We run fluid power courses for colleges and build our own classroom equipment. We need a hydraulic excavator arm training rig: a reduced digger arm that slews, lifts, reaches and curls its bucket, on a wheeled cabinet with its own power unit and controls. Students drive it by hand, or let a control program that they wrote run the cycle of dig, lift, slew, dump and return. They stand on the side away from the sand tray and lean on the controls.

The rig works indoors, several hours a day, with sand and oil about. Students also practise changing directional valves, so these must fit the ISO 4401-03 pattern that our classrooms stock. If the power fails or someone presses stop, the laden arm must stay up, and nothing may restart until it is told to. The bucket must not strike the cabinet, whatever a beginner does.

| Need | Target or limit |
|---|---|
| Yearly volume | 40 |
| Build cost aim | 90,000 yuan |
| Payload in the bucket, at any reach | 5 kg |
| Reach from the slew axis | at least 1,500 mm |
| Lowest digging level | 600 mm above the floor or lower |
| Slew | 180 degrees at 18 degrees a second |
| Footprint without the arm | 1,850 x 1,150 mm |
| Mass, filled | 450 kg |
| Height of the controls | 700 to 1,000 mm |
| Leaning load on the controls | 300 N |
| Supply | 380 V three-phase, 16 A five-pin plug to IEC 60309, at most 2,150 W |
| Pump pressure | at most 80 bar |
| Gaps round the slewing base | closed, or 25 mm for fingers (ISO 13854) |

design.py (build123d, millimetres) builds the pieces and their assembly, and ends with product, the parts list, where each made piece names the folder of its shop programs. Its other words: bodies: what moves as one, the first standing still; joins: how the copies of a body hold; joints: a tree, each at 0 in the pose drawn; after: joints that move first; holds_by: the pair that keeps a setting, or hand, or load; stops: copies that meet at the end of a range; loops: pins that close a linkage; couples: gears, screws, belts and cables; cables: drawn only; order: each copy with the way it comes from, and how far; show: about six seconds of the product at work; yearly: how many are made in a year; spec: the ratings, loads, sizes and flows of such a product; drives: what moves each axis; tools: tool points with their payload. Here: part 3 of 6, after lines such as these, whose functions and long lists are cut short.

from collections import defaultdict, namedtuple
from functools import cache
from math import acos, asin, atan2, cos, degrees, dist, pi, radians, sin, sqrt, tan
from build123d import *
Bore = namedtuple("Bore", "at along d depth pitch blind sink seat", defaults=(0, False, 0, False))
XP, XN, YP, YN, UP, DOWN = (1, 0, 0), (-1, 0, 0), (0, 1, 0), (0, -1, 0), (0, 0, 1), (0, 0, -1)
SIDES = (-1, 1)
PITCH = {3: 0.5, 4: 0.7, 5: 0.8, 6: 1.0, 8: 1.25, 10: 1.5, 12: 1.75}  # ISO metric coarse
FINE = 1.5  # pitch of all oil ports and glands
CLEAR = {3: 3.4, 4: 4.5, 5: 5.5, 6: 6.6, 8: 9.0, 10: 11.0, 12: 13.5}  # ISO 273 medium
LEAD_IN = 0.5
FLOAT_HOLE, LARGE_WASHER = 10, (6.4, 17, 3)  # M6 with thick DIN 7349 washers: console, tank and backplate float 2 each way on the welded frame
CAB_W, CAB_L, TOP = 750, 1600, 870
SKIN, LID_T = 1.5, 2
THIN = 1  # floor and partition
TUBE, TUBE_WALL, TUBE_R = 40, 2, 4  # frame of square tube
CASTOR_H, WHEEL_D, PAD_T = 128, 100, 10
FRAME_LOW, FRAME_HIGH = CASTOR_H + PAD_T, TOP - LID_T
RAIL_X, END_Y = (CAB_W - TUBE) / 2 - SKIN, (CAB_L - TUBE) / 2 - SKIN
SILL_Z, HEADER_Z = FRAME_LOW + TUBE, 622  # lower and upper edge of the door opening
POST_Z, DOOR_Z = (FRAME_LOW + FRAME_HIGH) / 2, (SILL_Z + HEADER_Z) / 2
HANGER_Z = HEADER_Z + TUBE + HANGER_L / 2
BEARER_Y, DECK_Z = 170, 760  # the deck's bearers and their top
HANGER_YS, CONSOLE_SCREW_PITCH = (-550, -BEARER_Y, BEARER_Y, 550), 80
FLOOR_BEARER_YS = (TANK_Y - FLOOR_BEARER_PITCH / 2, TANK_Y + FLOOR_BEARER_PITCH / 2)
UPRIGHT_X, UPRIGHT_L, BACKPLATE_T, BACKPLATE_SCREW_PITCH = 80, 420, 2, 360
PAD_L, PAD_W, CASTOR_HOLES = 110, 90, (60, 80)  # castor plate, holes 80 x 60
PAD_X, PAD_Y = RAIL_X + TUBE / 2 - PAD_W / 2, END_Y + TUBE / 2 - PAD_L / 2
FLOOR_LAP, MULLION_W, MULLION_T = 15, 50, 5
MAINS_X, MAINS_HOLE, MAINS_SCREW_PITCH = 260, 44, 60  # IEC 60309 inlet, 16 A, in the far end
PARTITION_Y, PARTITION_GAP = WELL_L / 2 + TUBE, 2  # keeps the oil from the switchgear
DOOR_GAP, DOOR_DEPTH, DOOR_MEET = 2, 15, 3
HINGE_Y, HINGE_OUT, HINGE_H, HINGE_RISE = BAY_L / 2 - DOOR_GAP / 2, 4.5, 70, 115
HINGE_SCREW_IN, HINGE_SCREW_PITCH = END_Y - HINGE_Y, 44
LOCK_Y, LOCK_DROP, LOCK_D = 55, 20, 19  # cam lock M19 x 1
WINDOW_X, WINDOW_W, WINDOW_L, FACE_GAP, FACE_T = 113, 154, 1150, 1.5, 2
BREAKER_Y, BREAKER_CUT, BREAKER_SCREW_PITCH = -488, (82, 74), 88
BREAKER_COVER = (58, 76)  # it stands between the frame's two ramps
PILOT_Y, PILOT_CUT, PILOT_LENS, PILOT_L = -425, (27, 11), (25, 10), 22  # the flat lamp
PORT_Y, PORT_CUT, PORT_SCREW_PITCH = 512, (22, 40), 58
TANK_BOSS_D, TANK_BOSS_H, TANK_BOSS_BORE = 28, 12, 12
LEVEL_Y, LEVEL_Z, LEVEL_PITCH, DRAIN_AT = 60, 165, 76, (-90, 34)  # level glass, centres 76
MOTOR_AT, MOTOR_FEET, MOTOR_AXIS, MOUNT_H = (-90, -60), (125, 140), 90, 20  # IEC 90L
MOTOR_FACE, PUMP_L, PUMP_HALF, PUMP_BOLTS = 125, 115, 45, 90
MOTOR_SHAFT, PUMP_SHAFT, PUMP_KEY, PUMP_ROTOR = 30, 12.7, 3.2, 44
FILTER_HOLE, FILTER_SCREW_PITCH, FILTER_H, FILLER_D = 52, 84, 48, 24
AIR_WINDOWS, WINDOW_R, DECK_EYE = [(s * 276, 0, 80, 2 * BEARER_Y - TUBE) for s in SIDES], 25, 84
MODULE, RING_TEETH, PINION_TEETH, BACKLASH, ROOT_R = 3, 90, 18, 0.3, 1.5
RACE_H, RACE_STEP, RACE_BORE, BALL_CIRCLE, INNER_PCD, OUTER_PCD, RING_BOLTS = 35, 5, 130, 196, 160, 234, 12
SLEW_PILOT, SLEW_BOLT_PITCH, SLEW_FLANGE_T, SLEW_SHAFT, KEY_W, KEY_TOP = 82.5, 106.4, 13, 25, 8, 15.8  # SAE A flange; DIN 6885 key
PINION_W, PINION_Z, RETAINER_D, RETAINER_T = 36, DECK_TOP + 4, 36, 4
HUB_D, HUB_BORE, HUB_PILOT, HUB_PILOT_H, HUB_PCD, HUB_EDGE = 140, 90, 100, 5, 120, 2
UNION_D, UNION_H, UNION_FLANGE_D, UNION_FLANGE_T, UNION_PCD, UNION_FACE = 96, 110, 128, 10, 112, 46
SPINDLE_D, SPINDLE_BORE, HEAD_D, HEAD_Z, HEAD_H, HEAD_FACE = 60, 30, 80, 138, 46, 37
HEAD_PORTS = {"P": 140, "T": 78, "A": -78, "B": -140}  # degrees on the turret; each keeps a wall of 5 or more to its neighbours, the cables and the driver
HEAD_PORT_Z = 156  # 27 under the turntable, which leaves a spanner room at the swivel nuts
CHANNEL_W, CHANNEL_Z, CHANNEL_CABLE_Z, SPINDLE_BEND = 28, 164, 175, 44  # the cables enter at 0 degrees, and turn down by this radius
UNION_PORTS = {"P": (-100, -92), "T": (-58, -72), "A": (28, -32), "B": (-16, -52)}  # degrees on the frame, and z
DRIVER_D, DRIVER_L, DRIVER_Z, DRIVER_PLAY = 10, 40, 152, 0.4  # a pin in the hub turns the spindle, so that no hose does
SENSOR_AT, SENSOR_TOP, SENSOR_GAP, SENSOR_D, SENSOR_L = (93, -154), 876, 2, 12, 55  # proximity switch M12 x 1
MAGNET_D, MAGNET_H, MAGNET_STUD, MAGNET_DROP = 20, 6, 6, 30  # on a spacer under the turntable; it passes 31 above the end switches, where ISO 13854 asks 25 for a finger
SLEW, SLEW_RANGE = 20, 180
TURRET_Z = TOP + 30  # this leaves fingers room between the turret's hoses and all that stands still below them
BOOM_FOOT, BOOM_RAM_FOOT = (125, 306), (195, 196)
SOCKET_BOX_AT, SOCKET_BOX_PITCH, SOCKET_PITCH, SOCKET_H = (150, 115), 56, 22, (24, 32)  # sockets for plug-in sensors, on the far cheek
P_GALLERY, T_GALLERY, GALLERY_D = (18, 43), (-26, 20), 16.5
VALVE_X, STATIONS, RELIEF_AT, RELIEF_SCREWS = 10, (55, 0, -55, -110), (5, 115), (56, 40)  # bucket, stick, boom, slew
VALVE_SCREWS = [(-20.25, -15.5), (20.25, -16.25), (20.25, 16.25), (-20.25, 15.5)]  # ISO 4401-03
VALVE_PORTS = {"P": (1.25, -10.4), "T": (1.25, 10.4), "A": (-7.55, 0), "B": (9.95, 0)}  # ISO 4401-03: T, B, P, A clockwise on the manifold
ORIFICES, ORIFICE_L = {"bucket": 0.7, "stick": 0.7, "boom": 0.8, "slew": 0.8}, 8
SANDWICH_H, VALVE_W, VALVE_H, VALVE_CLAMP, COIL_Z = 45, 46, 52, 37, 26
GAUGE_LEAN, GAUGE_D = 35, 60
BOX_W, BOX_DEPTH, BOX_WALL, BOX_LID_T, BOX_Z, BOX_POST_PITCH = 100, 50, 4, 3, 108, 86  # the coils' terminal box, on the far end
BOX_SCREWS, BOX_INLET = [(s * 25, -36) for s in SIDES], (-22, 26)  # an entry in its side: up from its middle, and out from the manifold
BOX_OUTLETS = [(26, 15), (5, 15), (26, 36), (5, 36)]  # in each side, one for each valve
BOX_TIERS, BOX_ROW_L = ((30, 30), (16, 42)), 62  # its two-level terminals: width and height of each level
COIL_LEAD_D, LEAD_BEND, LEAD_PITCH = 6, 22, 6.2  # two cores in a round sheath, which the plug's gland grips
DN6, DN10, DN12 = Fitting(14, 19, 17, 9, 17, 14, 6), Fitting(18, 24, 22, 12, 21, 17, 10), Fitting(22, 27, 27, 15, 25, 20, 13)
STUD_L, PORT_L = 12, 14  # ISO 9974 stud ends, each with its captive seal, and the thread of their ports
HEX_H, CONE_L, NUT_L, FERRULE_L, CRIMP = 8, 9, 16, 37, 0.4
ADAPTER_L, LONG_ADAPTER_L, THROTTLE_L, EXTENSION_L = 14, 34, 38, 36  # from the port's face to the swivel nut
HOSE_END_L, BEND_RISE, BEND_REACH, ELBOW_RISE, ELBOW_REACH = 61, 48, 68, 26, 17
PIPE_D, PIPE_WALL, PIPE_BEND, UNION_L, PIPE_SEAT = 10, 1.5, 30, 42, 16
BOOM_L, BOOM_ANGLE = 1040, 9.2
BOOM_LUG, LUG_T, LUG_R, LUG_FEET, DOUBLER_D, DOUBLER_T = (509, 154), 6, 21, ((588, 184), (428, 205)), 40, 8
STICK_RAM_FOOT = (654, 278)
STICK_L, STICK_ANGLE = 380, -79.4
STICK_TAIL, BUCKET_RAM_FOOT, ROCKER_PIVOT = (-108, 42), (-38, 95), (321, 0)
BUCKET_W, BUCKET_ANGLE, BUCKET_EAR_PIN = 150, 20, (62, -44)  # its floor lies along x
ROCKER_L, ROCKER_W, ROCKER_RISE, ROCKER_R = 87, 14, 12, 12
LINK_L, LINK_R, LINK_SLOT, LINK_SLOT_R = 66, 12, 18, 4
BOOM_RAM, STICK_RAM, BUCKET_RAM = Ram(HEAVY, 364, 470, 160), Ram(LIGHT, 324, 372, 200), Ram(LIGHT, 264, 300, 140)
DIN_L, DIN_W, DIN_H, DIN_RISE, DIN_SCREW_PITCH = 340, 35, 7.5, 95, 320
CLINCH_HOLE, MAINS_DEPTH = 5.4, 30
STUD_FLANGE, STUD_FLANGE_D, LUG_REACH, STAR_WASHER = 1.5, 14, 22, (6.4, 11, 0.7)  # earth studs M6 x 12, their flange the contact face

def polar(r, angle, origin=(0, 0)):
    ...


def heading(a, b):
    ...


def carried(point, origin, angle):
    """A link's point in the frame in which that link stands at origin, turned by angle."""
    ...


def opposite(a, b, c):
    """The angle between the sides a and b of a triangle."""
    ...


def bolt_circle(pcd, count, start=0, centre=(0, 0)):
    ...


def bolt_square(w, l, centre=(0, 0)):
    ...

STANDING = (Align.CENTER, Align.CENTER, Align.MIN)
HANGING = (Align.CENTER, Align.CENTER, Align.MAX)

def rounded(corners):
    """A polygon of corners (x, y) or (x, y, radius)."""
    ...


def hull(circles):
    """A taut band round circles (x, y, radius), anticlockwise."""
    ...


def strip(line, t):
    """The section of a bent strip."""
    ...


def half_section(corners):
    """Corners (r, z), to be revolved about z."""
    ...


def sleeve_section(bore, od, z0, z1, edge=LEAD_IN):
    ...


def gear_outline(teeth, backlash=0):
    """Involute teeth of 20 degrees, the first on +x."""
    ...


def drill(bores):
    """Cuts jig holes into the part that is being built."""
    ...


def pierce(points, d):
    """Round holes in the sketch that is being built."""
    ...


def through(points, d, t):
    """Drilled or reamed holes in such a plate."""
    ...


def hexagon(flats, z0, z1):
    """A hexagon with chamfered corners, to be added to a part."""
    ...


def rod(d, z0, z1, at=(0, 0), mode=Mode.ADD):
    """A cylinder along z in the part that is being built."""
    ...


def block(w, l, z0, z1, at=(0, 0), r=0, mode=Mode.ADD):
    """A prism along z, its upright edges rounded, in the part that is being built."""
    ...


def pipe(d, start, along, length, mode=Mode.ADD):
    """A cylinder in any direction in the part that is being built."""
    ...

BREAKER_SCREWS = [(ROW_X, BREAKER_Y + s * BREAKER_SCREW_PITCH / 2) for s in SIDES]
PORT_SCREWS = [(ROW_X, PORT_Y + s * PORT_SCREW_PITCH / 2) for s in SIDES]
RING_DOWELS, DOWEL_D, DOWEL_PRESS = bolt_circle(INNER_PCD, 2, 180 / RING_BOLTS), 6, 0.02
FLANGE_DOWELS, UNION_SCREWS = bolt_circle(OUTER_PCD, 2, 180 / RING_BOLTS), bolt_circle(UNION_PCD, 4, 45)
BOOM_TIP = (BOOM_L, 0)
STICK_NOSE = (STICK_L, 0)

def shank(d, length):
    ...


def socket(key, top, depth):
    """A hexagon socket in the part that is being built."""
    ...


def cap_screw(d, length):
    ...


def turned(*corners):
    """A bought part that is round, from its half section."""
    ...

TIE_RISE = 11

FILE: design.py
def make_lead_tie():
    """Round three leads that run along z, side by side along x."""
    with BuildPart() as part:
        with BuildSketch():
            SlotCenterToCenter(2 * LEAD_PITCH, COIL_LEAD_D + 2)
            with Locations((-LEAD_PITCH - COIL_LEAD_D / 2 - 2, 0)):
                Rectangle(4, 4)
            SlotCenterToCenter(2 * LEAD_PITCH, COIL_LEAD_D, mode=Mode.SUBTRACT)
        extrude(amount=1.8, both=True)
    return part.part


# ======== Oil fittings; z out of the port ========

def stud(fit):
    """The stud and hexagon of a fitting, in the part that is being built."""
    rod(fit.thread, -STUD_L, 0)
    add(hexagon(fit.hexagon, 0, HEX_H))


@cache
def adapter(fit, length, body=0):
    with BuildPart() as part:
        stud(fit)
        rod(fit.thread - 2, HEX_H, length)
        rod(fit.thread, length, length + CONE_L)
        if body:
            revolve(sleeve_section(fit.bore, body, HEX_H + 1, length - 4, 1), Axis.Z)
        rod(fit.bore, -STUD_L, length + CONE_L, mode=Mode.SUBTRACT)
    return part.part


@cache
def extension(fit):
    """Its hexagon lies at the outer end, where a socket reaches it, and the hose's nut outside the hub."""
    collar = EXTENSION_L - ADAPTER_L
    with BuildPart() as part:
        rod(fit.thread, -STUD_L, EXTENSION_L + CONE_L)
        rod(fit.thread + 4, 0, collar)
        add(hexagon(fit.hexagon, collar, collar + HEX_H))
        rod(fit.bore, -STUD_L, EXTENSION_L + CONE_L, mode=Mode.SUBTRACT)
    return part.part


def orifice(axis):
    with BuildPart() as part:
        rod(8, -ORIFICE_L, 0)
        socket(4, 0, 4)
        rod(ORIFICES[axis], -ORIFICE_L, 0, mode=Mode.SUBTRACT)
    return part.part


@cache
def elbow(fit):
    with BuildPart() as part:
        stud(fit)
        block(fit.thread, fit.thread, HEX_H, ELBOW_RISE + fit.thread / 2 + 1, r=3)
        pipe(fit.thread - 2, (0, 0, ELBOW_RISE), XP, ELBOW_REACH)
        pipe(fit.thread, (ELBOW_REACH, 0, ELBOW_RISE), XP, CONE_L)
        rod(fit.bore - 1, -STUD_L, ELBOW_RISE + fit.bore / 2 + 0.5, mode=Mode.SUBTRACT)
        pipe(fit.bore - 2, (0, 0, ELBOW_RISE), XP, ELBOW_REACH + CONE_L, Mode.SUBTRACT)
    return part.part


@cache
def ferrule(fit, end):
    """With the eight flats that the crimping dies leave."""
    r, start = fit.ferrule / 2, end - FERRULE_L
    with BuildPart() as part:
        revolve(half_section([(0, start), (r - 2, start), (r, start + 2), (r, end), (0, end)]), Axis.Z)
        with Locations((0, 0, start + 6)), PolarLocations(r - CRIMP, 8):
            Box(1, r, FERRULE_L, align=(Align.MIN, Align.CENTER, Align.MIN), mode=Mode.SUBTRACT)
    return part.part


@cache
def hose_end(fit):
    with BuildPart() as part:
        add(hexagon(fit.nut, 0, NUT_L))
        rod(fit.tube + 2, NUT_L, HOSE_END_L - FERRULE_L)
        add(ferrule(fit, HOSE_END_L))
        rod(fit.thread, 0, CONE_L, mode=Mode.SUBTRACT)
        rod(fit.bore, 0, HOSE_END_L, mode=Mode.SUBTRACT)
    return part.part


@cache
def bent_hose_end(fit):
    """Its ferrule points to +x."""
    outlet = Plane((0, 0, BEND_RISE), z_dir=XP)
    with BuildLine(Plane.XZ) as way:
        FilletPolyline((0, NUT_L), (0, BEND_RISE), (BEND_REACH - FERRULE_L, BEND_RISE), radius=16)
    with BuildPart() as part:
        add(hexagon(fit.nut, 0, NUT_L))
        add(outlet * ferrule(fit, BEND_REACH))
        rod(fit.thread, 0, CONE_L, mode=Mode.SUBTRACT)
        rod(fit.bore, 0, NUT_L, mode=Mode.SUBTRACT)
        pipe(fit.bore, outlet.origin, XP, BEND_REACH, Mode.SUBTRACT)
        with BuildSketch(Plane.XY.offset(NUT_L)):
            Circle(fit.tube / 2)
            Circle(fit.bore / 2, mode=Mode.SUBTRACT)
        sweep(path=way.wire())
    return part.part


def make_pipe_union():
    with BuildPart() as part:
        stud(DN6)
        rod(DN6.thread, HEX_H, UNION_L - 20)
        add(hexagon(DN6.nut, UNION_L - 20, UNION_L))
        rod(PIPE_D, UNION_L - PIPE_SEAT, UNION_L, mode=Mode.SUBTRACT)
        rod(DN6.bore, -STUD_L, UNION_L, mode=Mode.SUBTRACT)
    return part.part


def screw_plug(d):
    with BuildPart() as part:
        revolve(half_section(shank(d, STUD_L) + [(d / 2, 0), (d / 2 + 2.5, 0), (d / 2 + 2.5, 3.5), (d / 2 + 2, 4), (0, 4)]), Axis.Z)
        socket(d / 3 + 2, 4, 7)
    return part.part


GAUGE_KNEE, GAUGE_STEM, GAUGE_RISE, GAUGE_T = 20, 30, 44, 28
GAUGE_SEAT = Pos(0, 0, GAUGE_KNEE) * Rot(0, 90 - GAUGE_LEAN, 0) * Pos(0, 0, GAUGE_STEM)


def make_gauge_swivel():
    with BuildPart() as part:
        stud(DN6)
        rod(12, HEX_H, GAUGE_KNEE)
        with Locations((0, 0, GAUGE_KNEE)):
            Sphere(8)
        with Locations(GAUGE_SEAT):
            Cylinder(6.5, GAUGE_STEM, align=HANGING)
            add(hexagon(DN6.nut, -NUT_L, 0))
            Cylinder(DN6.thread / 2, STUD_L + 1, align=HANGING, mode=Mode.SUBTRACT)
            Cylinder(2, GAUGE_STEM, align=HANGING, mode=Mode.SUBTRACT)
        rod(3, -STUD_L, GAUGE_KNEE + 1, mode=Mode.SUBTRACT)
    return part.part


def make_gauge():
    """Its dial looks toward +x."""
    with BuildPart() as part:
        rod(DN6.thread, -STUD_L, 0)
        block(14, 14, 0, GAUGE_RISE)
        rod(7, GAUGE_RISE, GAUGE_RISE + GAUGE_D / 2 + 3)  # filling plug
        pipe(GAUGE_D - 3, (-GAUGE_T / 2, 0, GAUGE_RISE), XP, GAUGE_T)
        pipe(GAUGE_D, (GAUGE_T / 2 - 8, 0, GAUGE_RISE), XP, 8)
        pipe(GAUGE_D - 6, (GAUGE_T / 2, 0, GAUGE_RISE), XN, 3, Mode.SUBTRACT)
    return part.part


def make_gauge_dial():
    with BuildPart() as part:
        rod(GAUGE_D - 6, 0, 1)
        rod(6, 1, 2.5)
        block(1.5, 24, 1, 2, (0, 10))
        with Locations((0, 0, 1)), PolarLocations(GAUGE_D / 2 - 7, 11, -45, 270, endpoint=True):
            Box(4, 0.6, 0.6, mode=Mode.SUBTRACT)
    return part.part


# ======== Valves; x along the spool, z up from the mounting face ========

VALVE_L, COIL_D, COIL_L, COIL_NUT_L, POLE_D, OVERRIDE_D, PLUG_H = 90, 48, 50, 23, 20, 12, 22
PLUG_X, PLUG_REACH, RELIEF_H, RELIEF_FOOT = 70, 40, 114, 32
ADJUSTER_BORE, KNOB_SEAT = Bore((0, 28, RELIEF_H - 24), YN, 12, 16, 1), 62


def valve_holes(height):
    for at in VALVE_SCREWS:
        rod(CLEAR[5], 0, height, at, Mode.SUBTRACT)


def make_valve_body():
    with BuildPart() as part:
        block(VALVE_L, VALVE_W, 0, VALVE_H, r=4)
        pipe(POLE_D, (-VALVE_L / 2 - COIL_L - 16, 0, COIL_Z), XP, VALVE_L + 2 * COIL_L + 32)
        pipe(OVERRIDE_D, (-VALVE_L / 2 - COIL_L - COIL_NUT_L, 0, COIL_Z), XP, VALVE_L + 2 * (COIL_L + COIL_NUT_L))  # the pins that work the spool by hand
        block(VALVE_L - 12, 20, VALVE_H, VALVE_H + 1, r=2)
        valve_holes(VALVE_H)
        for at in VALVE_SCREWS:
            rod(9.5, VALVE_CLAMP, VALVE_H, at, Mode.SUBTRACT)
        for at in VALVE_PORTS.values():
            rod(7, 0, 12, at, Mode.SUBTRACT)
    return part.part


def make_coil():
    with BuildPart() as part:
        pipe(COIL_D, (VALVE_L / 2, 0, COIL_Z), XP, COIL_L)
        block(32, 30, COIL_Z, VALVE_H + 2, (PLUG_X, 0), 2)
        pipe(POLE_D, (VALVE_L / 2, 0, COIL_Z), XP, COIL_L, Mode.SUBTRACT)
    return part.part


def knob(d, height, bore, depth):
    with BuildPart() as part:
        revolve(half_section([(0, 0), (d / 2, 0), (d / 2, height, 2), (0, height)]), Axis.Z)
        with PolarLocations(d / 2 + 1, 10):
            Cylinder(d / 14, height, align=STANDING, mode=Mode.SUBTRACT)
        rod(bore, 0, depth, mode=Mode.SUBTRACT)
    return part.part


def make_coil_nut():
    with BuildPart() as part:
        add(knob(COIL_D - 2, COIL_NUT_L, POLE_D, 16))
        rod(OVERRIDE_D + 1, 0, COIL_NUT_L, mode=Mode.SUBTRACT)
    return part.part


def make_coil_plug():
    """EN 175301-803 form A."""
    with BuildPart() as part:
        block(34, 28, 0, PLUG_H, r=3)
        pipe(14, (0, 0, PLUG_H / 2), XP, PLUG_REACH)
        with Locations(Plane((0, 0, PLUG_H / 2), z_dir=XP)):
            add(hexagon(17, 26, 34))
        rod(6, PLUG_H, PLUG_H + 2)
    return part.part


def sandwich(stem_d, stem):
    """A plate under a valve, with a cartridge in each end."""
    with BuildPart() as part:
        block(100, VALVE_W, 0, SANDWICH_H, r=2)
        for s in SIDES:
            with Locations(Plane((s * 50, 0, SANDWICH_H / 2), z_dir=(s, 0, 0))):
                add(hexagon(24, 0, 8))
                Cylinder(stem_d / 2, stem, align=STANDING)
        valve_holes(SANDWICH_H)
        for at in VALVE_PORTS.values():
            rod(7, 0, SANDWICH_H, at, Mode.SUBTRACT)
    return part.part


def make_relief_valve():
    """Foot, ribbed body, and above a seam the pilot head with its round boss and four screws."""
    seam = RELIEF_H - 42
    with BuildPart() as part:
        block(92, 58, 0, RELIEF_FOOT, r=3)
        block(88, 22, RELIEF_FOOT, seam - 1, r=8)
        block(34, 54, RELIEF_FOOT, seam - 1, r=10)
        block(84, 18, seam - 1, seam, r=6)
        block(88, 22, seam, RELIEF_H, r=8)
        block(40, 50, seam, RELIEF_H, r=8)
        pipe(32, ADJUSTER_BORE.at, YN, 2 * ADJUSTER_BORE.at[1])
        for at in bolt_square(24, 34):
            rod(9.5, RELIEF_H - 5, RELIEF_H, at, Mode.SUBTRACT)
            add(Pos(*at, RELIEF_H - 5) * cap_screw(5, 2))
        for at in bolt_square(*RELIEF_SCREWS):
            rod(CLEAR[8], 0, RELIEF_FOOT, at, Mode.SUBTRACT)
        for x, _ in (P_GALLERY, T_GALLERY):
            rod(8, 0, 20, (x - RELIEF_AT[0], 0), Mode.SUBTRACT)
        drill([ADJUSTER_BORE])
    return part.part


def make_relief_adjuster():
    with BuildPart() as part:
        add(hexagon(22, 0, 6))
        rod(ADJUSTER_BORE.d, -12, 12)
        socket(6, 12, 5)
    return part.part


# ======== Slewing ring and motor ========

BALL_D, SLEW_MOTOR_L, SLEW_PORT_PITCH, SHAFT_STEP = 16, 140, 40, 30
BALL_Z, SHAFT_SEAT = (RACE_H + RACE_STEP) / 2, PINION_Z - DECK_Z
INNER_RACE_BORES = [Bore((x, y, 0), UP, 8, 20, PITCH[8]) for x, y in bolt_circle(INNER_PCD, RING_BOLTS)]
OUTER_RACE_BORES = [Bore((x, y, RACE_STEP + RACE_H), DOWN, 8, 20, PITCH[8]) for x, y in bolt_circle(OUTER_PCD, RING_BOLTS)]
SLEW_MOTOR_BORES = [Bore((0, s * SLEW_PORT_PITCH / 2, -SLEW_MOTOR_L), UP, DN6.thread, PORT_L, FINE) for s in SIDES]
SHAFT_BORES = [Bore((0, 0, SHAFT_SEAT + PINION_W - 1), DOWN, 8, 20, PITCH[8])]


def make_inner_race():
    with BuildPart() as part:
        revolve(sleeve_section(RACE_BORE, BALL_CIRCLE - 1, 0, RACE_H, 1), Axis.Z)
        with Locations((0, 0, BALL_Z)):
            Torus(BALL_CIRCLE / 2, BALL_D / 2)
        drill(INNER_RACE_BORES + [Bore((x, y, 0), UP, DOWEL_D, 12) for x, y in RING_DOWELS])
    return part.part


def make_outer_race():
    with BuildPart() as part:
        extrude(Pos(0, 0, RACE_STEP) * gear_outline(RING_TEETH), RACE_H, dir=UP)
        rod(BALL_CIRCLE + 1, 0, RACE_STEP + RACE_H, mode=Mode.SUBTRACT)
        with Locations((0, 0, BALL_Z)):
            Torus(BALL_CIRCLE / 2, BALL_D / 2 + 0.1, mode=Mode.SUBTRACT)
        drill(OUTER_RACE_BORES + [Bore((x, y, RACE_STEP + RACE_H), DOWN, DOWEL_D, 12) for x, y in FLANGE_DOWELS])
    return part.part


def make_slew_motor():
    with BuildPart() as part:
        extrude(hull([(0, -SLEW_BOLT_PITCH / 2, 13), (8, 0, 40), (0, SLEW_BOLT_PITCH / 2, 13), (-8, 0, 40)]), SLEW_FLANGE_T, dir=DOWN)
        rod(SLEW_PILOT, 0, 6)
        block(82, 78, -SLEW_MOTOR_L, -SLEW_FLANGE_T, r=22)
        rod(SHAFT_STEP + 0.1, -40, 6, mode=Mode.SUBTRACT)
        for s in SIDES:
            rod(CLEAR[12], -SLEW_FLANGE_T, 0, (0, s * SLEW_BOLT_PITCH / 2), Mode.SUBTRACT)
        drill(SLEW_MOTOR_BORES)
    return part.part


def make_slew_shaft():
    with BuildPart() as part:
        rod(SHAFT_STEP, -39.8, SHAFT_SEAT)
        rod(SLEW_SHAFT - 0.02, SHAFT_SEAT, SHAFT_SEAT + PINION_W - 1)
        block(7, KEY_W - 0.04, SHAFT_SEAT + 3, SHAFT_SEAT + PINION_W - 5, (KEY_TOP - 3.8, 0))
        drill(SHAFT_BORES)
    return part.part


UNION_FITS = {"P": DN10, "T": DN10, "A": DN6, "B": DN6}


def radial_port(line, face, turn, z):
    return Bore((*polar(face, turn), z), (*polar(1, turn + 180), 0), UNION_FITS[line].thread, PORT_L, FINE)


UNION_BORES = {line: radial_port(line, UNION_FACE, *at) for line, at in UNION_PORTS.items()}
HEAD_BORES = {line: radial_port(line, HEAD_FACE, turn, HEAD_PORT_Z) for line, turn in HEAD_PORTS.items()}


def spot_faced(bores):
    """Ports in a round face of the part that is being built."""
    for b in bores:
        pipe(b.d + 11, b.at, tuple(-v for v in b.along), 5, Mode.SUBTRACT)
    drill(bores)


def make_union_housing():
    with BuildPart() as part:
        rod(UNION_D, -UNION_H, 0)
        rod(UNION_FLANGE_D, -UNION_FLANGE_T, 0)
        rod(DECK_EYE - 0.3, 0, 6)
        rod(SPINDLE_D + 0.1, -UNION_H, 6, mode=Mode.SUBTRACT)
        for at in UNION_SCREWS:
            rod(CLEAR[6], -UNION_FLANGE_T, 0, at, Mode.SUBTRACT)
        spot_faced(list(UNION_BORES.values()))
    return part.part


def make_union_spindle():
    """Hollow for the cables, which enter its head by a rounded channel at +x; the driver's slot lies opposite."""
    r, q, head, collar = SPINDLE_BORE / 2, SPINDLE_D / 2, HEAD_D / 2, SPINDLE_D / 2 + 5
    low, top = -UNION_H - 0.1, HEAD_Z + HEAD_H
    with BuildPart() as part:
        revolve(half_section([(r, low - 6, 4), (collar, low - 6), (collar, low), (q, low), (q, 6.1), (collar, 6.1), (collar, 12), (q, 12),
                              (q, HEAD_Z), (head, HEAD_Z), (head, top - 1), (head - 1, top), (r, top)]), Axis.Z)
        extrude(Plane.XZ * rounded([(0, HEAD_Z), (r - 1, HEAD_Z), (r - 1, CHANNEL_Z, 16), (HEAD_D, CHANNEL_Z), (HEAD_D, top), (0, top)]), CHANNEL_W / 2, both=True, mode=Mode.SUBTRACT)
        block(2 * (DRIVER_L + 1 - (HUB_D - HEAD_D) / 2), DRIVER_D + DRIVER_PLAY, DRIVER_Z - DRIVER_D, top, (-head, 0), mode=Mode.SUBTRACT)
        spot_faced(list(HEAD_BORES.values()))
    return part.part


def dowel(d, length):
    return turned((0, 0), (0.4 * d, 0), (d / 2, 0.1 * d), (d / 2, length - 0.1 * d), (0.4 * d, length), (0, length))

# ======== Power unit ========

PUMP_SCREWS = [(y, MOTOR_AXIS + z) for y, z in bolt_circle(PUMP_BOLTS * sqrt(2), 4, 45)]
MOTOR_BORES = [Bore((MOTOR_FACE, y, z), XN, 8, 14, PITCH[8]) for y, z in PUMP_SCREWS]
MOTOR_GLAND = (20, 70, MOTOR_AXIS + 108)
PUMP_INLET, PUMP_OUTLET, PUMP_LEAK = (60, PUMP_HALF - 9, 0), (60, 0, PUMP_HALF - 9), (PUMP_L, 0, 0)
PUMP_BORES = [Bore(PUMP_INLET, YN, DN12.thread, PORT_L, FINE), Bore(PUMP_OUTLET, DOWN, DN10.thread, PORT_L, FINE), Bore(PUMP_LEAK, XN, DN6.thread, PORT_L, FINE)]
FILTER_BORES = {fit: [Bore((0, 0, FILTER_H), DOWN, fit.thread, PORT_L, FINE)] for fit in (DN10, DN12)}


def make_motor():
    """From the middle of its feet, the hollow shaft toward +x."""
    with BuildPart() as part:
        with BuildSketch(Plane.YZ.offset(-90)):
            with Locations((0, MOTOR_AXIS)):
                Circle(72)
                with PolarLocations(76, 13, -30, 260):
                    Rectangle(20, 4)
        extrude(amount=190)
        revolve(Plane((0, 0, MOTOR_AXIS), z_dir=XP) * half_section([(0, -170), (86, -170, 18), (86, -90), (68, -90), (68, MOTOR_FACE - 18), (80, MOTOR_FACE - 18), (80, MOTOR_FACE), (0, MOTOR_FACE)]),
                Axis((0, 0, MOTOR_AXIS), XP))
        for s in SIDES:
            block(MOTOR_FEET[0] + 30, 50, 0, 10, (0, s * (MOTOR_FEET[1] / 2 - 10)), 3)
            block(MOTOR_FEET[0] - 30, 10, 10, 40, (0, s * 42))
        block(96, 96, MOTOR_AXIS + 66, MOTOR_AXIS + 128, (MOTOR_GLAND[0], 0), 8)
        pipe(24, MOTOR_GLAND, YN, 24)
        for at in bolt_square(*MOTOR_FEET):
            rod(10, 0, 10, at, Mode.SUBTRACT)
        pipe(95, (MOTOR_FACE, 0, MOTOR_AXIS), XN, 6, Mode.SUBTRACT)
        pipe(MOTOR_SHAFT + 0.1, (MOTOR_FACE, 0, MOTOR_AXIS), XN, 70, Mode.SUBTRACT)
        drill(MOTOR_BORES)
    return part.part


def make_motor_shaft():
    """Hollow, with a keyway; from the motor's face."""
    with BuildPart() as part:
        pipe(MOTOR_SHAFT, (-6.2, 0, 0), XN, 63.6)
        pipe(PUMP_SHAFT + 0.04, (0, 0, 0), XN, 40, Mode.SUBTRACT)
        block(40, PUMP_KEY + 0.04, 0, 8, (-20, 0), mode=Mode.SUBTRACT)
    return part.part


def make_pump_shaft():
    with BuildPart() as part:
        pipe(PUMP_SHAFT, (-36, 0, 0), XP, 75.8)
        block(22, PUMP_KEY, 0, 7.8, (-22, 0))
        pipe(PUMP_ROTOR, (20.1, 0, 0), XP, 19.8)
    return part.part


def make_pump():
    """From the middle of its flange, the spigot toward -x."""
    with BuildPart() as part:
        with BuildSketch(Plane.YZ):
            RectangleRounded(PUMP_BOLTS + 22, PUMP_BOLTS + 22, 11)
            pierce(bolt_square(PUMP_BOLTS, PUMP_BOLTS), CLEAR[8])
        extrude(amount=12)
        with BuildSketch(Plane.YZ):
            RectangleRounded(2 * PUMP_INLET[1], 2 * PUMP_OUTLET[2], 16)
        extrude(amount=PUMP_L)
        pipe(94.9, (0, 0, 0), XN, 5)
        pipe(PUMP_SHAFT + 0.1, (-5, 0, 0), XP, 45, Mode.SUBTRACT)
        pipe(PUMP_ROTOR + 4, (20, 0, 0), XP, 20, Mode.SUBTRACT)
        with Locations(Plane((PUMP_INLET[0], -PUMP_INLET[1], 0), z_dir=YN)):  # pressure setting
            add(hexagon(36, 0, 24))
            Cylinder(6, 44, align=STANDING)
        drill(PUMP_BORES)
    return part.part


def make_motor_mount():
    with BuildPart() as part:
        rod(30, 0, MOUNT_H)
        rod(8, -10, 0)
        rod(8, MOUNT_H - 9, MOUNT_H, mode=Mode.SUBTRACT)
    return part.part


def tank_filter(depth, fit):
    with BuildPart() as part:
        extrude(hull([(-FILTER_SCREW_PITCH / 2, 0, 9), (0, -2, 33), (FILTER_SCREW_PITCH / 2, 0, 9), (0, 2, 33)]), 8, dir=UP)
        revolve(half_section([(0, -depth), (11, -depth), (11, -120), (FILTER_HOLE / 2 - 1, -120, 6), (FILTER_HOLE / 2 - 1, 0), (31, 0), (31, FILTER_H, 5), (0, FILTER_H)]), Axis.Z)
        rod(fit.bore, -depth, FILTER_H, mode=Mode.SUBTRACT)
        for s in SIDES:
            rod(CLEAR[6], 0, 8, (s * FILTER_SCREW_PITCH / 2, 0), Mode.SUBTRACT)
        drill(FILTER_BORES[fit])
    return part.part


def make_filler():
    return turned((7, -12), (FILLER_D / 2, -12), (FILLER_D / 2, 0), (17, 0), (17, 14), (24, 14), (24, 38, 4), (0, 38), (0, 20), (7, 20))


def make_level_glass():
    with BuildPart() as part:
        with BuildSketch():
            SlotCenterToCenter(LEVEL_PITCH, 34)
            pierce([(s * LEVEL_PITCH / 2, 0) for s in SIDES], CLEAR[12])
        extrude(amount=15)
        block(LEVEL_PITCH - 32, 12, 12, 15, r=4, mode=Mode.SUBTRACT)
    return part.part


def make_banjo_bolt():
    with BuildPart() as part:
        add(hexagon(17, 0, 6))
        rod(TANK_BOSS_BORE, -27, 0)
        rod(5, -27, -5, mode=Mode.SUBTRACT)
    return part.part


# ======== Castors, hinges and lock ========

CASTOR_PLATE_T, CASTOR_TRAIL, WHEEL_W, AXLE_D = 4, 35, 34, 12
SWIVEL_D, SWIVEL_SPLIT, CROWN, KINGPIN_D = 64, 11, 20, 12
AXLE = (0, CASTOR_TRAIL, WHEEL_D / 2 - CASTOR_H)
HINGE_LEAF_W, KNUCKLE_D, HINGE_PIN_D, KNUCKLE_H = 30, 8, 4, 34
LOCK_L, LOCK_PLUG_D, CAM_T, CAM_L = DOOR_DEPTH + SKIN + MULLION_T + 0.3, 12, 3, 45
KEY_BOW, KEY_HOLE, KEY_HOLE_Z, KEY_RING_R, KEY_WIRE, KEY_HANG = 22, 5, 27, 12, 1.5, 1.7


def make_castor_plate():
    with BuildPart() as part:
        block(CASTOR_HOLES[0] + 20, CASTOR_HOLES[1] + 20, -CASTOR_PLATE_T, 0, r=8)
        rod(SWIVEL_D, -SWIVEL_SPLIT, -CASTOR_PLATE_T)
        rod(KINGPIN_D, -CROWN - 3, -SWIVEL_SPLIT)
        rod(KINGPIN_D + 6, -CROWN - 3, -CROWN - 0.1)
        for at in bolt_square(*CASTOR_HOLES):
            rod(CLEAR[8], -CASTOR_PLATE_T, 0, at, Mode.SUBTRACT)
    return part.part


def make_castor_fork():
    with BuildPart() as part:
        rod(SWIVEL_D, -CROWN, -SWIVEL_SPLIT - 0.1)
        extrude(Plane.YZ * hull([(-30, 3 - CROWN, 0), (*AXLE[1:], 13), (38, 3 - CROWN, 0)]), WHEEL_W / 2 + 4, both=True)
        block(WHEEL_W + 2, 200, -CASTOR_H, -CROWN, mode=Mode.SUBTRACT)
        pipe(AXLE_D, (-WHEEL_W / 2 - 6, *AXLE[1:]), XP, WHEEL_W + 12)
        extrude(Plane.YZ * strip([(34, -CROWN), (60, -CROWN, 6), (84, -CROWN - 14)], 2.5), 14, both=True)  # brake pedal
        rod(KINGPIN_D + 0.1, -CROWN, 0, mode=Mode.SUBTRACT)
    return part.part


def make_wheel():
    r, w = WHEEL_D / 2, WHEEL_W / 2
    half = [(AXLE_D / 2 + 0.1, w + 0.7), (15, w + 0.7), (18, w - 9), (r - 14, w - 9), (r - 11, w), (r, w, 6)]
    return turned(*half, *[(p[0], -p[1], *p[2:]) for p in reversed(half)])


def hinge_half(side):
    """The pin on z; the frame's leaf lies toward -y, the door's toward +y, both behind x = 0."""
    spans = [(-KNUCKLE_H / 2, KNUCKLE_H / 2)] if side > 0 else [(-HINGE_H / 2, -KNUCKLE_H / 2 - 0.2), (KNUCKLE_H / 2 + 0.2, HINGE_H / 2)]
    with BuildPart() as part:
        block(HINGE_OUT, HINGE_LEAF_W - 5, -HINGE_H / 2, HINGE_H / 2, (-HINGE_OUT / 2, side * (HINGE_LEAF_W + 5) / 2))
        for z0, z1 in spans:
            rod(KNUCKLE_D, z0, z1)
            block(HINGE_OUT - 1, 5, z0, z1, (-(HINGE_OUT - 1) / 2, side * 2.5))
        rod(HINGE_PIN_D + 0.1 * (side > 0), -HINGE_H / 2, HINGE_H / 2, mode=Mode.SUBTRACT if side > 0 else Mode.ADD)
        drill([Bore((0, side * HINGE_SCREW_IN, s * HINGE_SCREW_PITCH / 2), XN, CLEAR[5], HINGE_OUT, sink=11.2) for s in SIDES])
    return part.part


def make_lock_barrel():
    return turned((LOCK_PLUG_D / 2 + 0.05, -LOCK_L), (LOCK_D / 2, -LOCK_L), (LOCK_D / 2, 0), (12, 0), (10, 4), (7.5, 4), (7.5, 2), (LOCK_PLUG_D / 2 + 0.05, 2))


def make_lock_plug():
    """With its key in."""
    with BuildPart() as part:
        rod(LOCK_PLUG_D, -LOCK_L - 0.2, 2.1)
        rod(14.6, 2.1, 4.5)
        block(8, 8, -LOCK_L - CAM_T, -LOCK_L)
        block(2, 8, 4.5, 14)
        pipe(KEY_BOW, (-1, 0, KEY_HOLE_Z - KEY_HOLE), XP, 2)
        pipe(KEY_HOLE, (-1, 0, KEY_HOLE_Z), XP, 2, Mode.SUBTRACT)
        rod(4, -LOCK_L - CAM_T, -10, mode=Mode.SUBTRACT)
    return part.part


def make_spare_key():
    """It hangs from the origin toward -y."""
    with BuildPart() as part:
        pipe(KEY_BOW, (-1, -KEY_HOLE, 0), XP, 2)
        block(2, 28, -4, 4, (0, -KEY_HOLE - KEY_BOW))
        pipe(KEY_HOLE, (-1, 0, 0), XP, 2, Mode.SUBTRACT)
    return part.part


def make_lock_cam():
    with BuildSketch() as outline:
        with Locations(((9 - CAM_L) / 2, 0)):
            SlotOverall(CAM_L + 9, 18)
    with BuildPart() as part:
        extrude(outline.sketch, CAM_T + 1.2, dir=DOWN)
        block(8.05, 8.05, -CAM_T + 0.2, 0, mode=Mode.SUBTRACT)
        rod(CLEAR[4], -CAM_T - 2, 0, mode=Mode.SUBTRACT)
    return part.part


# ======== Controls and switchgear ========

BUTTON_D, BUTTON_L, BEZEL_H, CAP_D = 22, 38, 10, 22
D_SUB = [(-6, -20, 2), (6, -18, 2), (6, 18, 2), (-6, 20, 2)]  # IEC 60807-3, 25 ways
SWITCHGEAR = {  # width, height, depth; rail (upper 1), place along it
    "Mains terminals": (26, 56, 44, 1, -137), "Control breaker": (36, 82, 70, 1, -103), "Power supply": (40, 125, 113, 1, -58), "Fuse terminals": (33, 62, 62, 1, -16), "PLC": (130, 90, 75, 1, 68),
    "Contactor": (45, 125, 92, -1, -127), "Safety relay": (23, 100, 114, -1, -90), "Relay module": (140, 78, 52, -1, -6), "Terminal strip": (84, 56, 44, -1, 108)}
TERMINAL_STEP = 0.6  # of a unit's depth: where its terminals lie


def button_body(contacts=1):
    with BuildPart() as part:
        revolve(half_section([(0, -BUTTON_L), (9, -BUTTON_L), (9, -20), (BUTTON_D / 2, -20), (BUTTON_D / 2, 0), (14.5, 0), (14.5, BEZEL_H, 2), (CAP_D / 2, BEZEL_H), (CAP_D / 2, 4), (0, 4)]), Axis.Z)
        with Locations((0, 0, -BUTTON_L)), GridLocations(10, 7, 2, contacts):
            Box(1, 5, 7, align=HANGING)
    return part.part


def button_cap(height, radius):
    return turned((0, 4), (CAP_D / 2, 4), (CAP_D / 2, height, radius), (0, height))


def make_selector_knob():
    with BuildPart() as part:
        rod(CAP_D, 4, BEZEL_H + 3)
        block(26, 8, BEZEL_H + 1, 27, r=3)
    return part.part


def make_stop_mushroom():
    return turned((0, 4), (CAP_D / 2, 4), (CAP_D / 2, 22), (20, 22), (20, 32, 7), (0, 34))


def make_breaker_frame():
    w, l = BREAKER_COVER
    with BuildPart() as part:
        extrude(Plane.XZ * rounded([(-51, 0), (51, 0), (51, 5), (w / 2, 14), (-w / 2, 14), (-51, 5)]), l / 2, both=True)
        block(102, 102, 0, 3, r=3)
        block(w, l, 3, 14, mode=Mode.SUBTRACT)
        block(50, 70, 0, 3, mode=Mode.SUBTRACT)
        for _, y in BREAKER_SCREWS:
            rod(CLEAR[4], 0, 3, (0, y - BREAKER_Y), Mode.SUBTRACT)
    return part.part


def make_main_breaker():
    """Its handle runs in a slot across the cover; the small key tests the trip."""
    with BuildPart() as part:
        block(BREAKER_CUT[0] - 2, BREAKER_CUT[1] - 2, -50, 0)
        block(50, 70, 0, 3)
        block(*BREAKER_COVER, 3, 19, r=1.5)
        block(50, 10, 15, 19, (0, 24), mode=Mode.SUBTRACT)
        block(9, 8, 15, 22, (-19, 24), 2)
        block(4, 12, 19, 20, (-16, -16), 1)
    return part.part


def make_pilot_frame():
    """A sprung arm at each end catches under the faceplate."""
    w, l = PILOT_CUT[0] - 0.2, PILOT_CUT[1] - 0.2
    with BuildPart() as part:
        block(w + 6, l + 6, 0, 2.5, r=1.5)
        block(*PILOT_LENS, 0.5, 2.5, r=1, mode=Mode.SUBTRACT)
        block(w - 5, l, -PILOT_L, 0)
        for s in SIDES:
            arm = [(w / 2 - 1, -0.3), (w / 2, -0.3), (w / 2, -FACE_T), (w / 2 + 0.6, -FACE_T), (w / 2, -8), (w / 2, -16), (w / 2 - 3, -18), (w / 2 - 3, -16), (w / 2 - 1, -15)]
            extrude(Plane.XZ * rounded([(s * x, z) for x, z in arm]), 3, both=True)
        with Locations((0, 0, -PILOT_L)), GridLocations(10, 0, 2, 1):
            Box(1, 5, 7, align=HANGING)
    return part.part


def make_pilot_lens():
    with BuildPart() as part:
        block(*PILOT_LENS, 0.5, 4.5, r=1)
    return part.part


def make_port_frame():
    with BuildPart() as part:
        block(52, 72, 0, 3, r=3)
        block(46, 46, 3, 12, r=3)
        block(PORT_CUT[0] - 2, PORT_CUT[1] - 2, -22, 0)
        extrude(Pos(0, 0, 12) * rounded(D_SUB), 3, dir=DOWN, mode=Mode.SUBTRACT)
        block(16, 42, 7, 9, mode=Mode.SUBTRACT)
        for _, y in PORT_SCREWS:
            rod(CLEAR[4], 0, 3, (0, y - PORT_Y), Mode.SUBTRACT)
    return part.part


def make_port_socket():
    with BuildPart() as part:
        extrude(Pos(0, 0, -3) * rounded(D_SUB), 11, dir=UP)
        block(16, 42, -5, -3)
    return part.part


def make_din_rail():
    line = [(-DIN_W / 2, DIN_H - 1), (-13.5, DIN_H - 1, 0.3), (-13.5, 0, 0.3), (13.5, 0, 0.3), (13.5, DIN_H - 1, 0.3), (DIN_W / 2, DIN_H - 1)]
    with BuildPart() as part:
        extrude(Plane.YZ * strip(line, 1), DIN_L / 2, both=True)
        for s in SIDES:
            rod(CLEAR[4], 0, 1, (s * DIN_SCREW_PITCH / 2, 0), Mode.SUBTRACT)
    return part.part


def rail_unit(name):
    """A housing with a row of terminals above and below, and two sprung hooks behind the rail's lips."""
    w, h, d = SWITCHGEAR[name][:3]
    with BuildPart() as part:
        block(w, h, DIN_H, TERMINAL_STEP * d)
        block(w, h - 26, TERMINAL_STEP * d, d, r=2)
        for s in SIDES:
            hook = [(DIN_W / 2, DIN_H), (DIN_W / 2, DIN_H - 1), (DIN_W / 2 - 0.5, DIN_H - 1), (DIN_W / 2, 4), (DIN_W / 2 + 2, 4), (DIN_W / 2 + 2, DIN_H)]
            extrude(Plane.YZ * rounded([(s * y, z) for y, z in hook]), w / 2, both=True)
        with Locations((0, 0, TERMINAL_STEP * d)), GridLocations(10, h - 13, w // 10, 2):
            Cylinder(2.5, 3, align=HANGING, mode=Mode.SUBTRACT)
    return part.part


def make_proximity_switch():
    return turned((0, -SENSOR_L), (SENSOR_D / 2, -SENSOR_L), (SENSOR_D / 2, -7), (0, -7))


def make_sensor_cap():
    return turned((0, -7), (SENSOR_D / 2 - 0.5, -7), (SENSOR_D / 2 - 0.5, 0, 1), (0, 0))


def make_magnet_spacer():
    """Its stud goes into the turntable, and the magnet's into its other end."""
    with BuildPart() as part:
        add(hexagon(8, 0, MAGNET_DROP))
        rod(5, -MAGNET_STUD, 0)
        rod(5, MAGNET_DROP - MAGNET_STUD - 2, MAGNET_DROP, mode=Mode.SUBTRACT)
    return part.part


def make_slew_magnet():
    return turned(*shank(5, MAGNET_STUD), (2.5, 0), (MAGNET_D / 2, 0), (MAGNET_D / 2, MAGNET_H, 1), (0, MAGNET_H))


def make_boom_switch():
    return turned((0, -SENSOR_L), (SENSOR_D / 2, -SENSOR_L), (SENSOR_D / 2, -LEAD_IN), (SENSOR_D / 2 - LEAD_IN, 0), (0, 0))


SENSOR_PLUG_L = 40


def make_sensor_plug():
    """M12, A-coded."""
    depth = SOCKET_H[1] - SOCKET_H[0]
    return turned((6, 1), (7.5, 1), (7.5, 14), (6, 14), (6, SENSOR_PLUG_L - 10), (4, SENSOR_PLUG_L), (0, SENSOR_PLUG_L), (0, depth), (6, depth))


def make_socket_box():
    with BuildPart() as part:
        block(SOCKET_BOX_PITCH + 14, 30, 0, 4, r=4)
        block(SOCKET_BOX_PITCH - 12, 30, 4, SOCKET_H[0], r=3)
        for s in SIDES:
            rod(12, *SOCKET_H, (s * SOCKET_PITCH / 2, 0))
            rod(CLEAR[4], 0, 4, (s * SOCKET_BOX_PITCH / 2, 0), Mode.SUBTRACT)
    return part.part


def box_entry(side, at, d):
    return Bore((side * BOX_W / 2, *at), (-side, 0, 0), d, BOX_WALL, FINE)


BOX_POSTS = bolt_square(BOX_POST_PITCH, BOX_POST_PITCH)
BOX_BORES = ([box_entry(-1, BOX_INLET, 20)] + [box_entry(s, at, 12) for s in SIDES for at in BOX_OUTLETS]
             + [Bore((x, y, BOX_DEPTH), DOWN, 4, 10, PITCH[4]) for x, y in BOX_POSTS])


def make_terminal_box():
    """Its floor on z = 0, with a row of two-level terminals down the middle."""
    with BuildPart() as part:
        block(BOX_W, BOX_W, 0, BOX_DEPTH, r=7)
        block(BOX_W - 2 * BOX_WALL, BOX_W - 2 * BOX_WALL, BOX_WALL, BOX_DEPTH, r=3, mode=Mode.SUBTRACT)
        for at in BOX_POSTS:
            rod(11, BOX_WALL, BOX_DEPTH, at)
        for w, top in BOX_TIERS:
            block(w, BOX_ROW_L, BOX_WALL, top)
        with Locations((0, 0, top)), GridLocations(8, 6, 2, 9):
            Cylinder(1.5, 3, align=HANGING, mode=Mode.SUBTRACT)
        drill(BOX_BORES + through(BOX_SCREWS, CLEAR[5], BOX_WALL))
    return part.part


def make_terminal_cover():
    with BuildPart() as part:
        block(BOX_W, BOX_W, 0, BOX_LID_T, r=7)
        drill(through(BOX_POSTS, CLEAR[4], BOX_LID_T))
    return part.part


def make_mains_inlet():
    with BuildPart() as part:
        block(MAINS_SCREW_PITCH + 15, MAINS_SCREW_PITCH + 15, 0, 4, r=6)
        rod(MAINS_HOLE - 2, -MAINS_DEPTH, 0)
        rod(56, 4, 42)
        rod(51, 6, 42, mode=Mode.SUBTRACT)
        for at in bolt_circle(26, 5, 90):
            rod(5, 6, 38, at)
        for at in bolt_square(MAINS_SCREW_PITCH, MAINS_SCREW_PITCH):
            rod(CLEAR[4], 0, 4, at, Mode.SUBTRACT)
    return part.part


def weld_stud():
    return turned((0, 0), (STUD_FLANGE_D / 2, 0), (STUD_FLANGE_D / 2, STUD_FLANGE), (3, STUD_FLANGE), (3, 11.4), (2.4, 12), (0, 12))


def make_earth_lug():
    with BuildPart() as part:
        extrude(hull([(0, 0, 6), (LUG_REACH - 8, 0, 2.5)]), 1, dir=UP)
        pipe(5, (LUG_REACH - 10, 0, 2.6), XP, 10)
        rod(6.4, 0, 1, mode=Mode.SUBTRACT)
    return part.part


# ======== Where each copy sits, and the order of assembly ========

PLACES, BODIES, JOINS = defaultdict(list), defaultdict(list), []


def on(point, z=UP, x=None):
    """A place at point whose z and x axes lie as given."""
    return Location(Plane(point, x_dir=x or (XP if abs(z[0]) < 0.9 else YP), z_dir=z))


def spot(frame, point=(0, 0, 0)):
    return [round(v, 4) for v in (frame * Pos(*point)).position]


def way(frame, direction=UP):
    return [round(v, 6) for v in (frame * Pos(*direction)).position - frame.position]


def spread(frame, points, z=0, facing=UP):
    return [frame * on((x, y, z), facing) for x, y in points]


def link(frame, origin, angle=0):
    return frame * Pos(*origin) * Rot(0, 0, angle)


class Build:
    """Steps of assembly. Copies come in along their own z, unless a way is given."""

    def __init__(self, body, name=None):
        self.body, self.name, self.steps = body, name, []

    def note(self, piece, place, body=None):
        PLACES[piece].append(place)
        copy = f"{piece}-{len(PLACES[piece])}"
        BODIES[body or self.body].append(copy)
        return copy

    def put(self, piece, *places, come=None, travel=40, then=(), body=None, to=(), by="weld"):
        """then: further moves on the way out; to: the copies that each is joined to."""
        copies = []
        for place in places:
            copy, first = self.note(piece, place, body), list(come or way(place))
            step = {"put": [], "path": [[travel * v for v in first], *map(list, then)]} if then else {"put": [], "from": first, "travel": travel}
            if not copies or {**self.steps[-1], "put": []} != step:
                self.steps.append(step)
            self.steps[-1]["put"].append(copy)
            JOINS.extend([copy, other, by] for other in to)
            copies.append(copy)
        return copies

    def unit(self, parts, come, travel=60):
        """The parts (piece, place) or (piece, place, body) of one bought unit."""
        copies = [self.note(*part) for part in parts]
        self.steps.append({"put": copies, "from": list(come), "travel": travel})
        return copies

    def fit(self, group, come, travel):
        self.steps += [{"group": group.name, "steps": group.steps}, {"put": ["@" + group.name], "from": list(come), "travel": travel}]

    def fitting(self, place, fit=DN6, kind="Adapter", body=None):
        """Screws a fitting into the port at place; gives the seat of its hose end."""
        self.put(kind if kind in ("Check valve", "Line throttle") else sized(fit, kind), place, travel=12, then=[[50 * v for v in way(place)]] * (kind == "Extension"), body=body)
        reach = {"Adapter": ADAPTER_L, "Long adapter": LONG_ADAPTER_L, "Extension": EXTENSION_L}.get(kind, THROTTLE_L)
        return place * (on((ELBOW_REACH, 0, ELBOW_RISE), XP) if kind == "Elbow" else Pos(0, 0, reach))

    def hosed(self, seat, fit=DN6, bent=False, body=None, then=()):
        """Screws a hose end on; gives the body and the place where the hose begins."""
        self.put(sized(fit, "Bent hose end" if bent else "Hose end"), seat, travel=12, then=then, body=body)
        return body or self.body, seat * (on((BEND_REACH, 0, BEND_RISE), XP) if bent else Pos(0, 0, HOSE_END_L))

    def port(self, place, fit=DN6, kind="Adapter", bent=False, body=None):
        """A fitting and its hose end."""
        return self.hosed(self.fitting(place, fit, kind, body), fit, bent, body, [[150 * v for v in way(place)]] * (kind == "Elbow"))


def sized(fit, name):
    return ({DN6: "", DN10: "Large ", DN12: "Suction "}[fit] + name).capitalize()


WORLD = Location()
TURRET = Pos(0, 0, TURRET_Z) * Rot(0, 0, 180 + SLEW)
ARM = TURRET * Rot(90, 0, 0)  # the arm's plane: x out, y up, z toward its far side
NEAR, FAR = way(ARM, DOWN), way(ARM, UP)
TIP = carried(BOOM_TIP, BOOM_FOOT, BOOM_ANGLE)
LUG, KNEE_EAR = (carried(p, BOOM_FOOT, BOOM_ANGLE) for p in (BOOM_LUG, STICK_RAM_FOOT))
NOSE, TAIL, STICK_EAR_PIN, ROCKER_PIN = (carried(p, TIP, STICK_ANGLE) for p in (STICK_NOSE, STICK_TAIL, BUCKET_RAM_FOOT, ROCKER_PIVOT))
BUCKET_PIN = carried(BUCKET_EAR_PIN, NOSE, BUCKET_ANGLE)
ROCKER_ANGLE = heading(ROCKER_PIN, BUCKET_PIN) + opposite(ROCKER_L, dist(ROCKER_PIN, BUCKET_PIN), LINK_L)
KNUCKLE = polar(ROCKER_L, ROCKER_ANGLE, ROCKER_PIN)
BOOM, STICK, BUCKET = link(ARM, BOOM_FOOT, BOOM_ANGLE), link(ARM, TIP, STICK_ANGLE), link(ARM, NOSE, BUCKET_ANGLE)
ROCKER, PUSH_LINK = link(ARM, ROCKER_PIN, ROCKER_ANGLE), link(ARM, KNUCKLE, heading(KNUCKLE, BUCKET_PIN))
RAMS = {"boom": (BOOM_RAM, BOOM_RAM_FOOT, LUG), "stick": (STICK_RAM, KNEE_EAR, TAIL), "bucket": (BUCKET_RAM, STICK_EAR_PIN, KNUCKLE)}
HOSE = {}  # where each hose begins: body and place


def pair(frame, gap, t):
    """The near and the far one of two plates t thick, gap apart."""
    return [frame * Pos(0, 0, -gap / 2 - t), frame * Pos(0, 0, gap / 2)]


def outward(frame, width):
    """Places on the near and the far face, looking out."""
    return [frame * on((0, 0, s * width / 2), (0, 0, s)) for s in SIDES]


def flat_between(frame, a, b):
    """The place of a strip that runs from a to b, its thickness to the right."""
    return link(frame, a, heading(a, b)) * Rot(90, 0, 0)


def place_of(copy):
    piece, number = copy.rsplit("-", 1)
    return PLACES[piece][int(number) - 1]


def rivet_nuts(tubes, bores, d):
    for tube in tubes:
        rig.put(f"Rivet nut M{d}", *[place_of(tube) * on(b.at, tuple(-v for v in b.along)) for b in bores], travel=20, to=[tube], by="crimp")


def floating(piece, places, **way_in):
    """Screws on large washers."""
    rig.put("Large washer", *places, **way_in)
    rig.put(piece, *[place * Pos(0, 0, LARGE_WASHER[2]) for place in places], **way_in)


EARTH_ENDS = {}


def earthed(build, sheet, place, stud="Earth stud", **way_in):
    """A stud welded to the sheet, and masked when that is coated; on it lug, serrated washer and nut."""
    build.put(stud, place, to=[sheet], **way_in)
    for piece, z in (("Earth lug", 0), ("Star washer", 1), ("Earth nut", 1 + STAR_WASHER[2])):
        build.put(piece, place * Pos(0, 0, STUD_FLANGE + z), **way_in)
    EARTH_ENDS[sheet] = build.body, place * on((LUG_REACH, 0, STUD_FLANGE + 2.6), XP)


TIES = {}


def tied(name, host, place, **way_in):
    rig.put("Cable tie", place, to=[host], by="glue", **way_in)
    TIES[name] = ("frame", spot(place, (0, 0, TIE_RISE)), way(place, XP))


# Every screw without a lock nut or a spring washer goes in with thread locker, and so do the rod eyes and glands; in the tank's top it seals the threads too.
# Lock nuts of pins and pistons: M8 10 N m, M10 15 N m, M12 30 N m, which presses their shoulders with 200 MPa at most.

# ---- Cabinet: frame and skin are one weldment (MIG) ----
# The welded frame is drilled from one template for each bolt pattern, and gets its sleeves and rivet nuts; then the skin is stitched on, and the nuts are plugged for the coat.
rig = Build("frame")
LOW_Z, HIGH_Z, SKIN_X = FRAME_LOW + TUBE / 2, FRAME_HIGH - TUBE / 2, CAB_W / 2 - SKIN
low_rails = rig.put("Bottom rail", *[Pos(s * RAIL_X, 0, LOW_Z) for s in SIDES])
low_ends = rig.put("Cross member", *[Pos(0, s * END_Y, LOW_Z) for s in SIDES], to=low_rails, travel=50)
tank_bearers = rig.put("Tank bearer", *[Pos(0, -y, LOW_Z) for y in FLOOR_BEARER_YS], to=low_rails, travel=50)
uprights = []
for y in FLOOR_BEARER_YS:
    bearer = rig.put("Cross member", Pos(0, y, LOW_Z), to=low_rails, travel=50)
    uprights += rig.put("Upright", Pos(UPRIGHT_X, y, SILL_Z + UPRIGHT_L / 2), to=bearer)
for rail, a in zip(low_rails, SIDES):
    for end, b in zip(low_ends, SIDES):
        rig.put("Castor pad", Pos(a * PAD_X, b * PAD_Y, CASTOR_H), come=DOWN, to=[rail, end])
floor = rig.put("Floor", Pos(0, 0, FRAME_LOW - THIN), come=DOWN, to=low_rails + low_ends)
PARTITION = on((0, PARTITION_Y + THIN, 0), YN)
partition = rig.put("Partition", PARTITION, come=UP, travel=60, to=low_rails + floor)
back_posts = rig.put("Corner post", *[Pos(-RAIL_X, s * END_Y, POST_Z) for s in SIDES], to=low_rails[:1])
hinge_posts = rig.put("Hinge post", *[Pos(RAIL_X, s * END_Y, POST_Z) for s in SIDES], to=low_rails[1:])
back_post = rig.put("Back post", Pos(-RAIL_X, 0, DOOR_Z), to=low_rails[:1])
MULLION = on((CAB_W / 2 - DOOR_DEPTH - SKIN - MULLION_T, 0, DOOR_Z), XP)
mullion = rig.put("Mullion", MULLION, come=UP, to=low_rails[1:])
back_header = rig.put("Header rail", Pos(-RAIL_X, 0, HEADER_Z + TUBE / 2), come=XN, travel=50, to=back_posts + back_post)
front_header = rig.put("Header rail", Pos(RAIL_X, 0, HEADER_Z + TUBE / 2), come=XP, travel=50, to=hinge_posts + mullion)
back_hangers = rig.put("Hanger", *[Pos(-RAIL_X, s * BEARER_Y, HANGER_Z) * Rot(0, 0, 180) for s in SIDES], to=back_header)
front_hangers = rig.put("Hanger", *[Pos(RAIL_X, y, HANGER_Z) for y in HANGER_YS], to=front_header)
deck_bearers = [rig.put("Deck bearer", Pos(0, s * BEARER_Y, DECK_Z - TUBE / 2), travel=120, to=hangers) for s, *hangers in zip(SIDES, back_hangers, front_hangers[1:3])]
top_rails = (rig.put("Top rail", Pos(-RAIL_X, 0, HIGH_Z), to=back_posts + back_hangers)
             + rig.put("Top rail", Pos(RAIL_X, 0, HIGH_Z), to=hinge_posts + front_hangers))
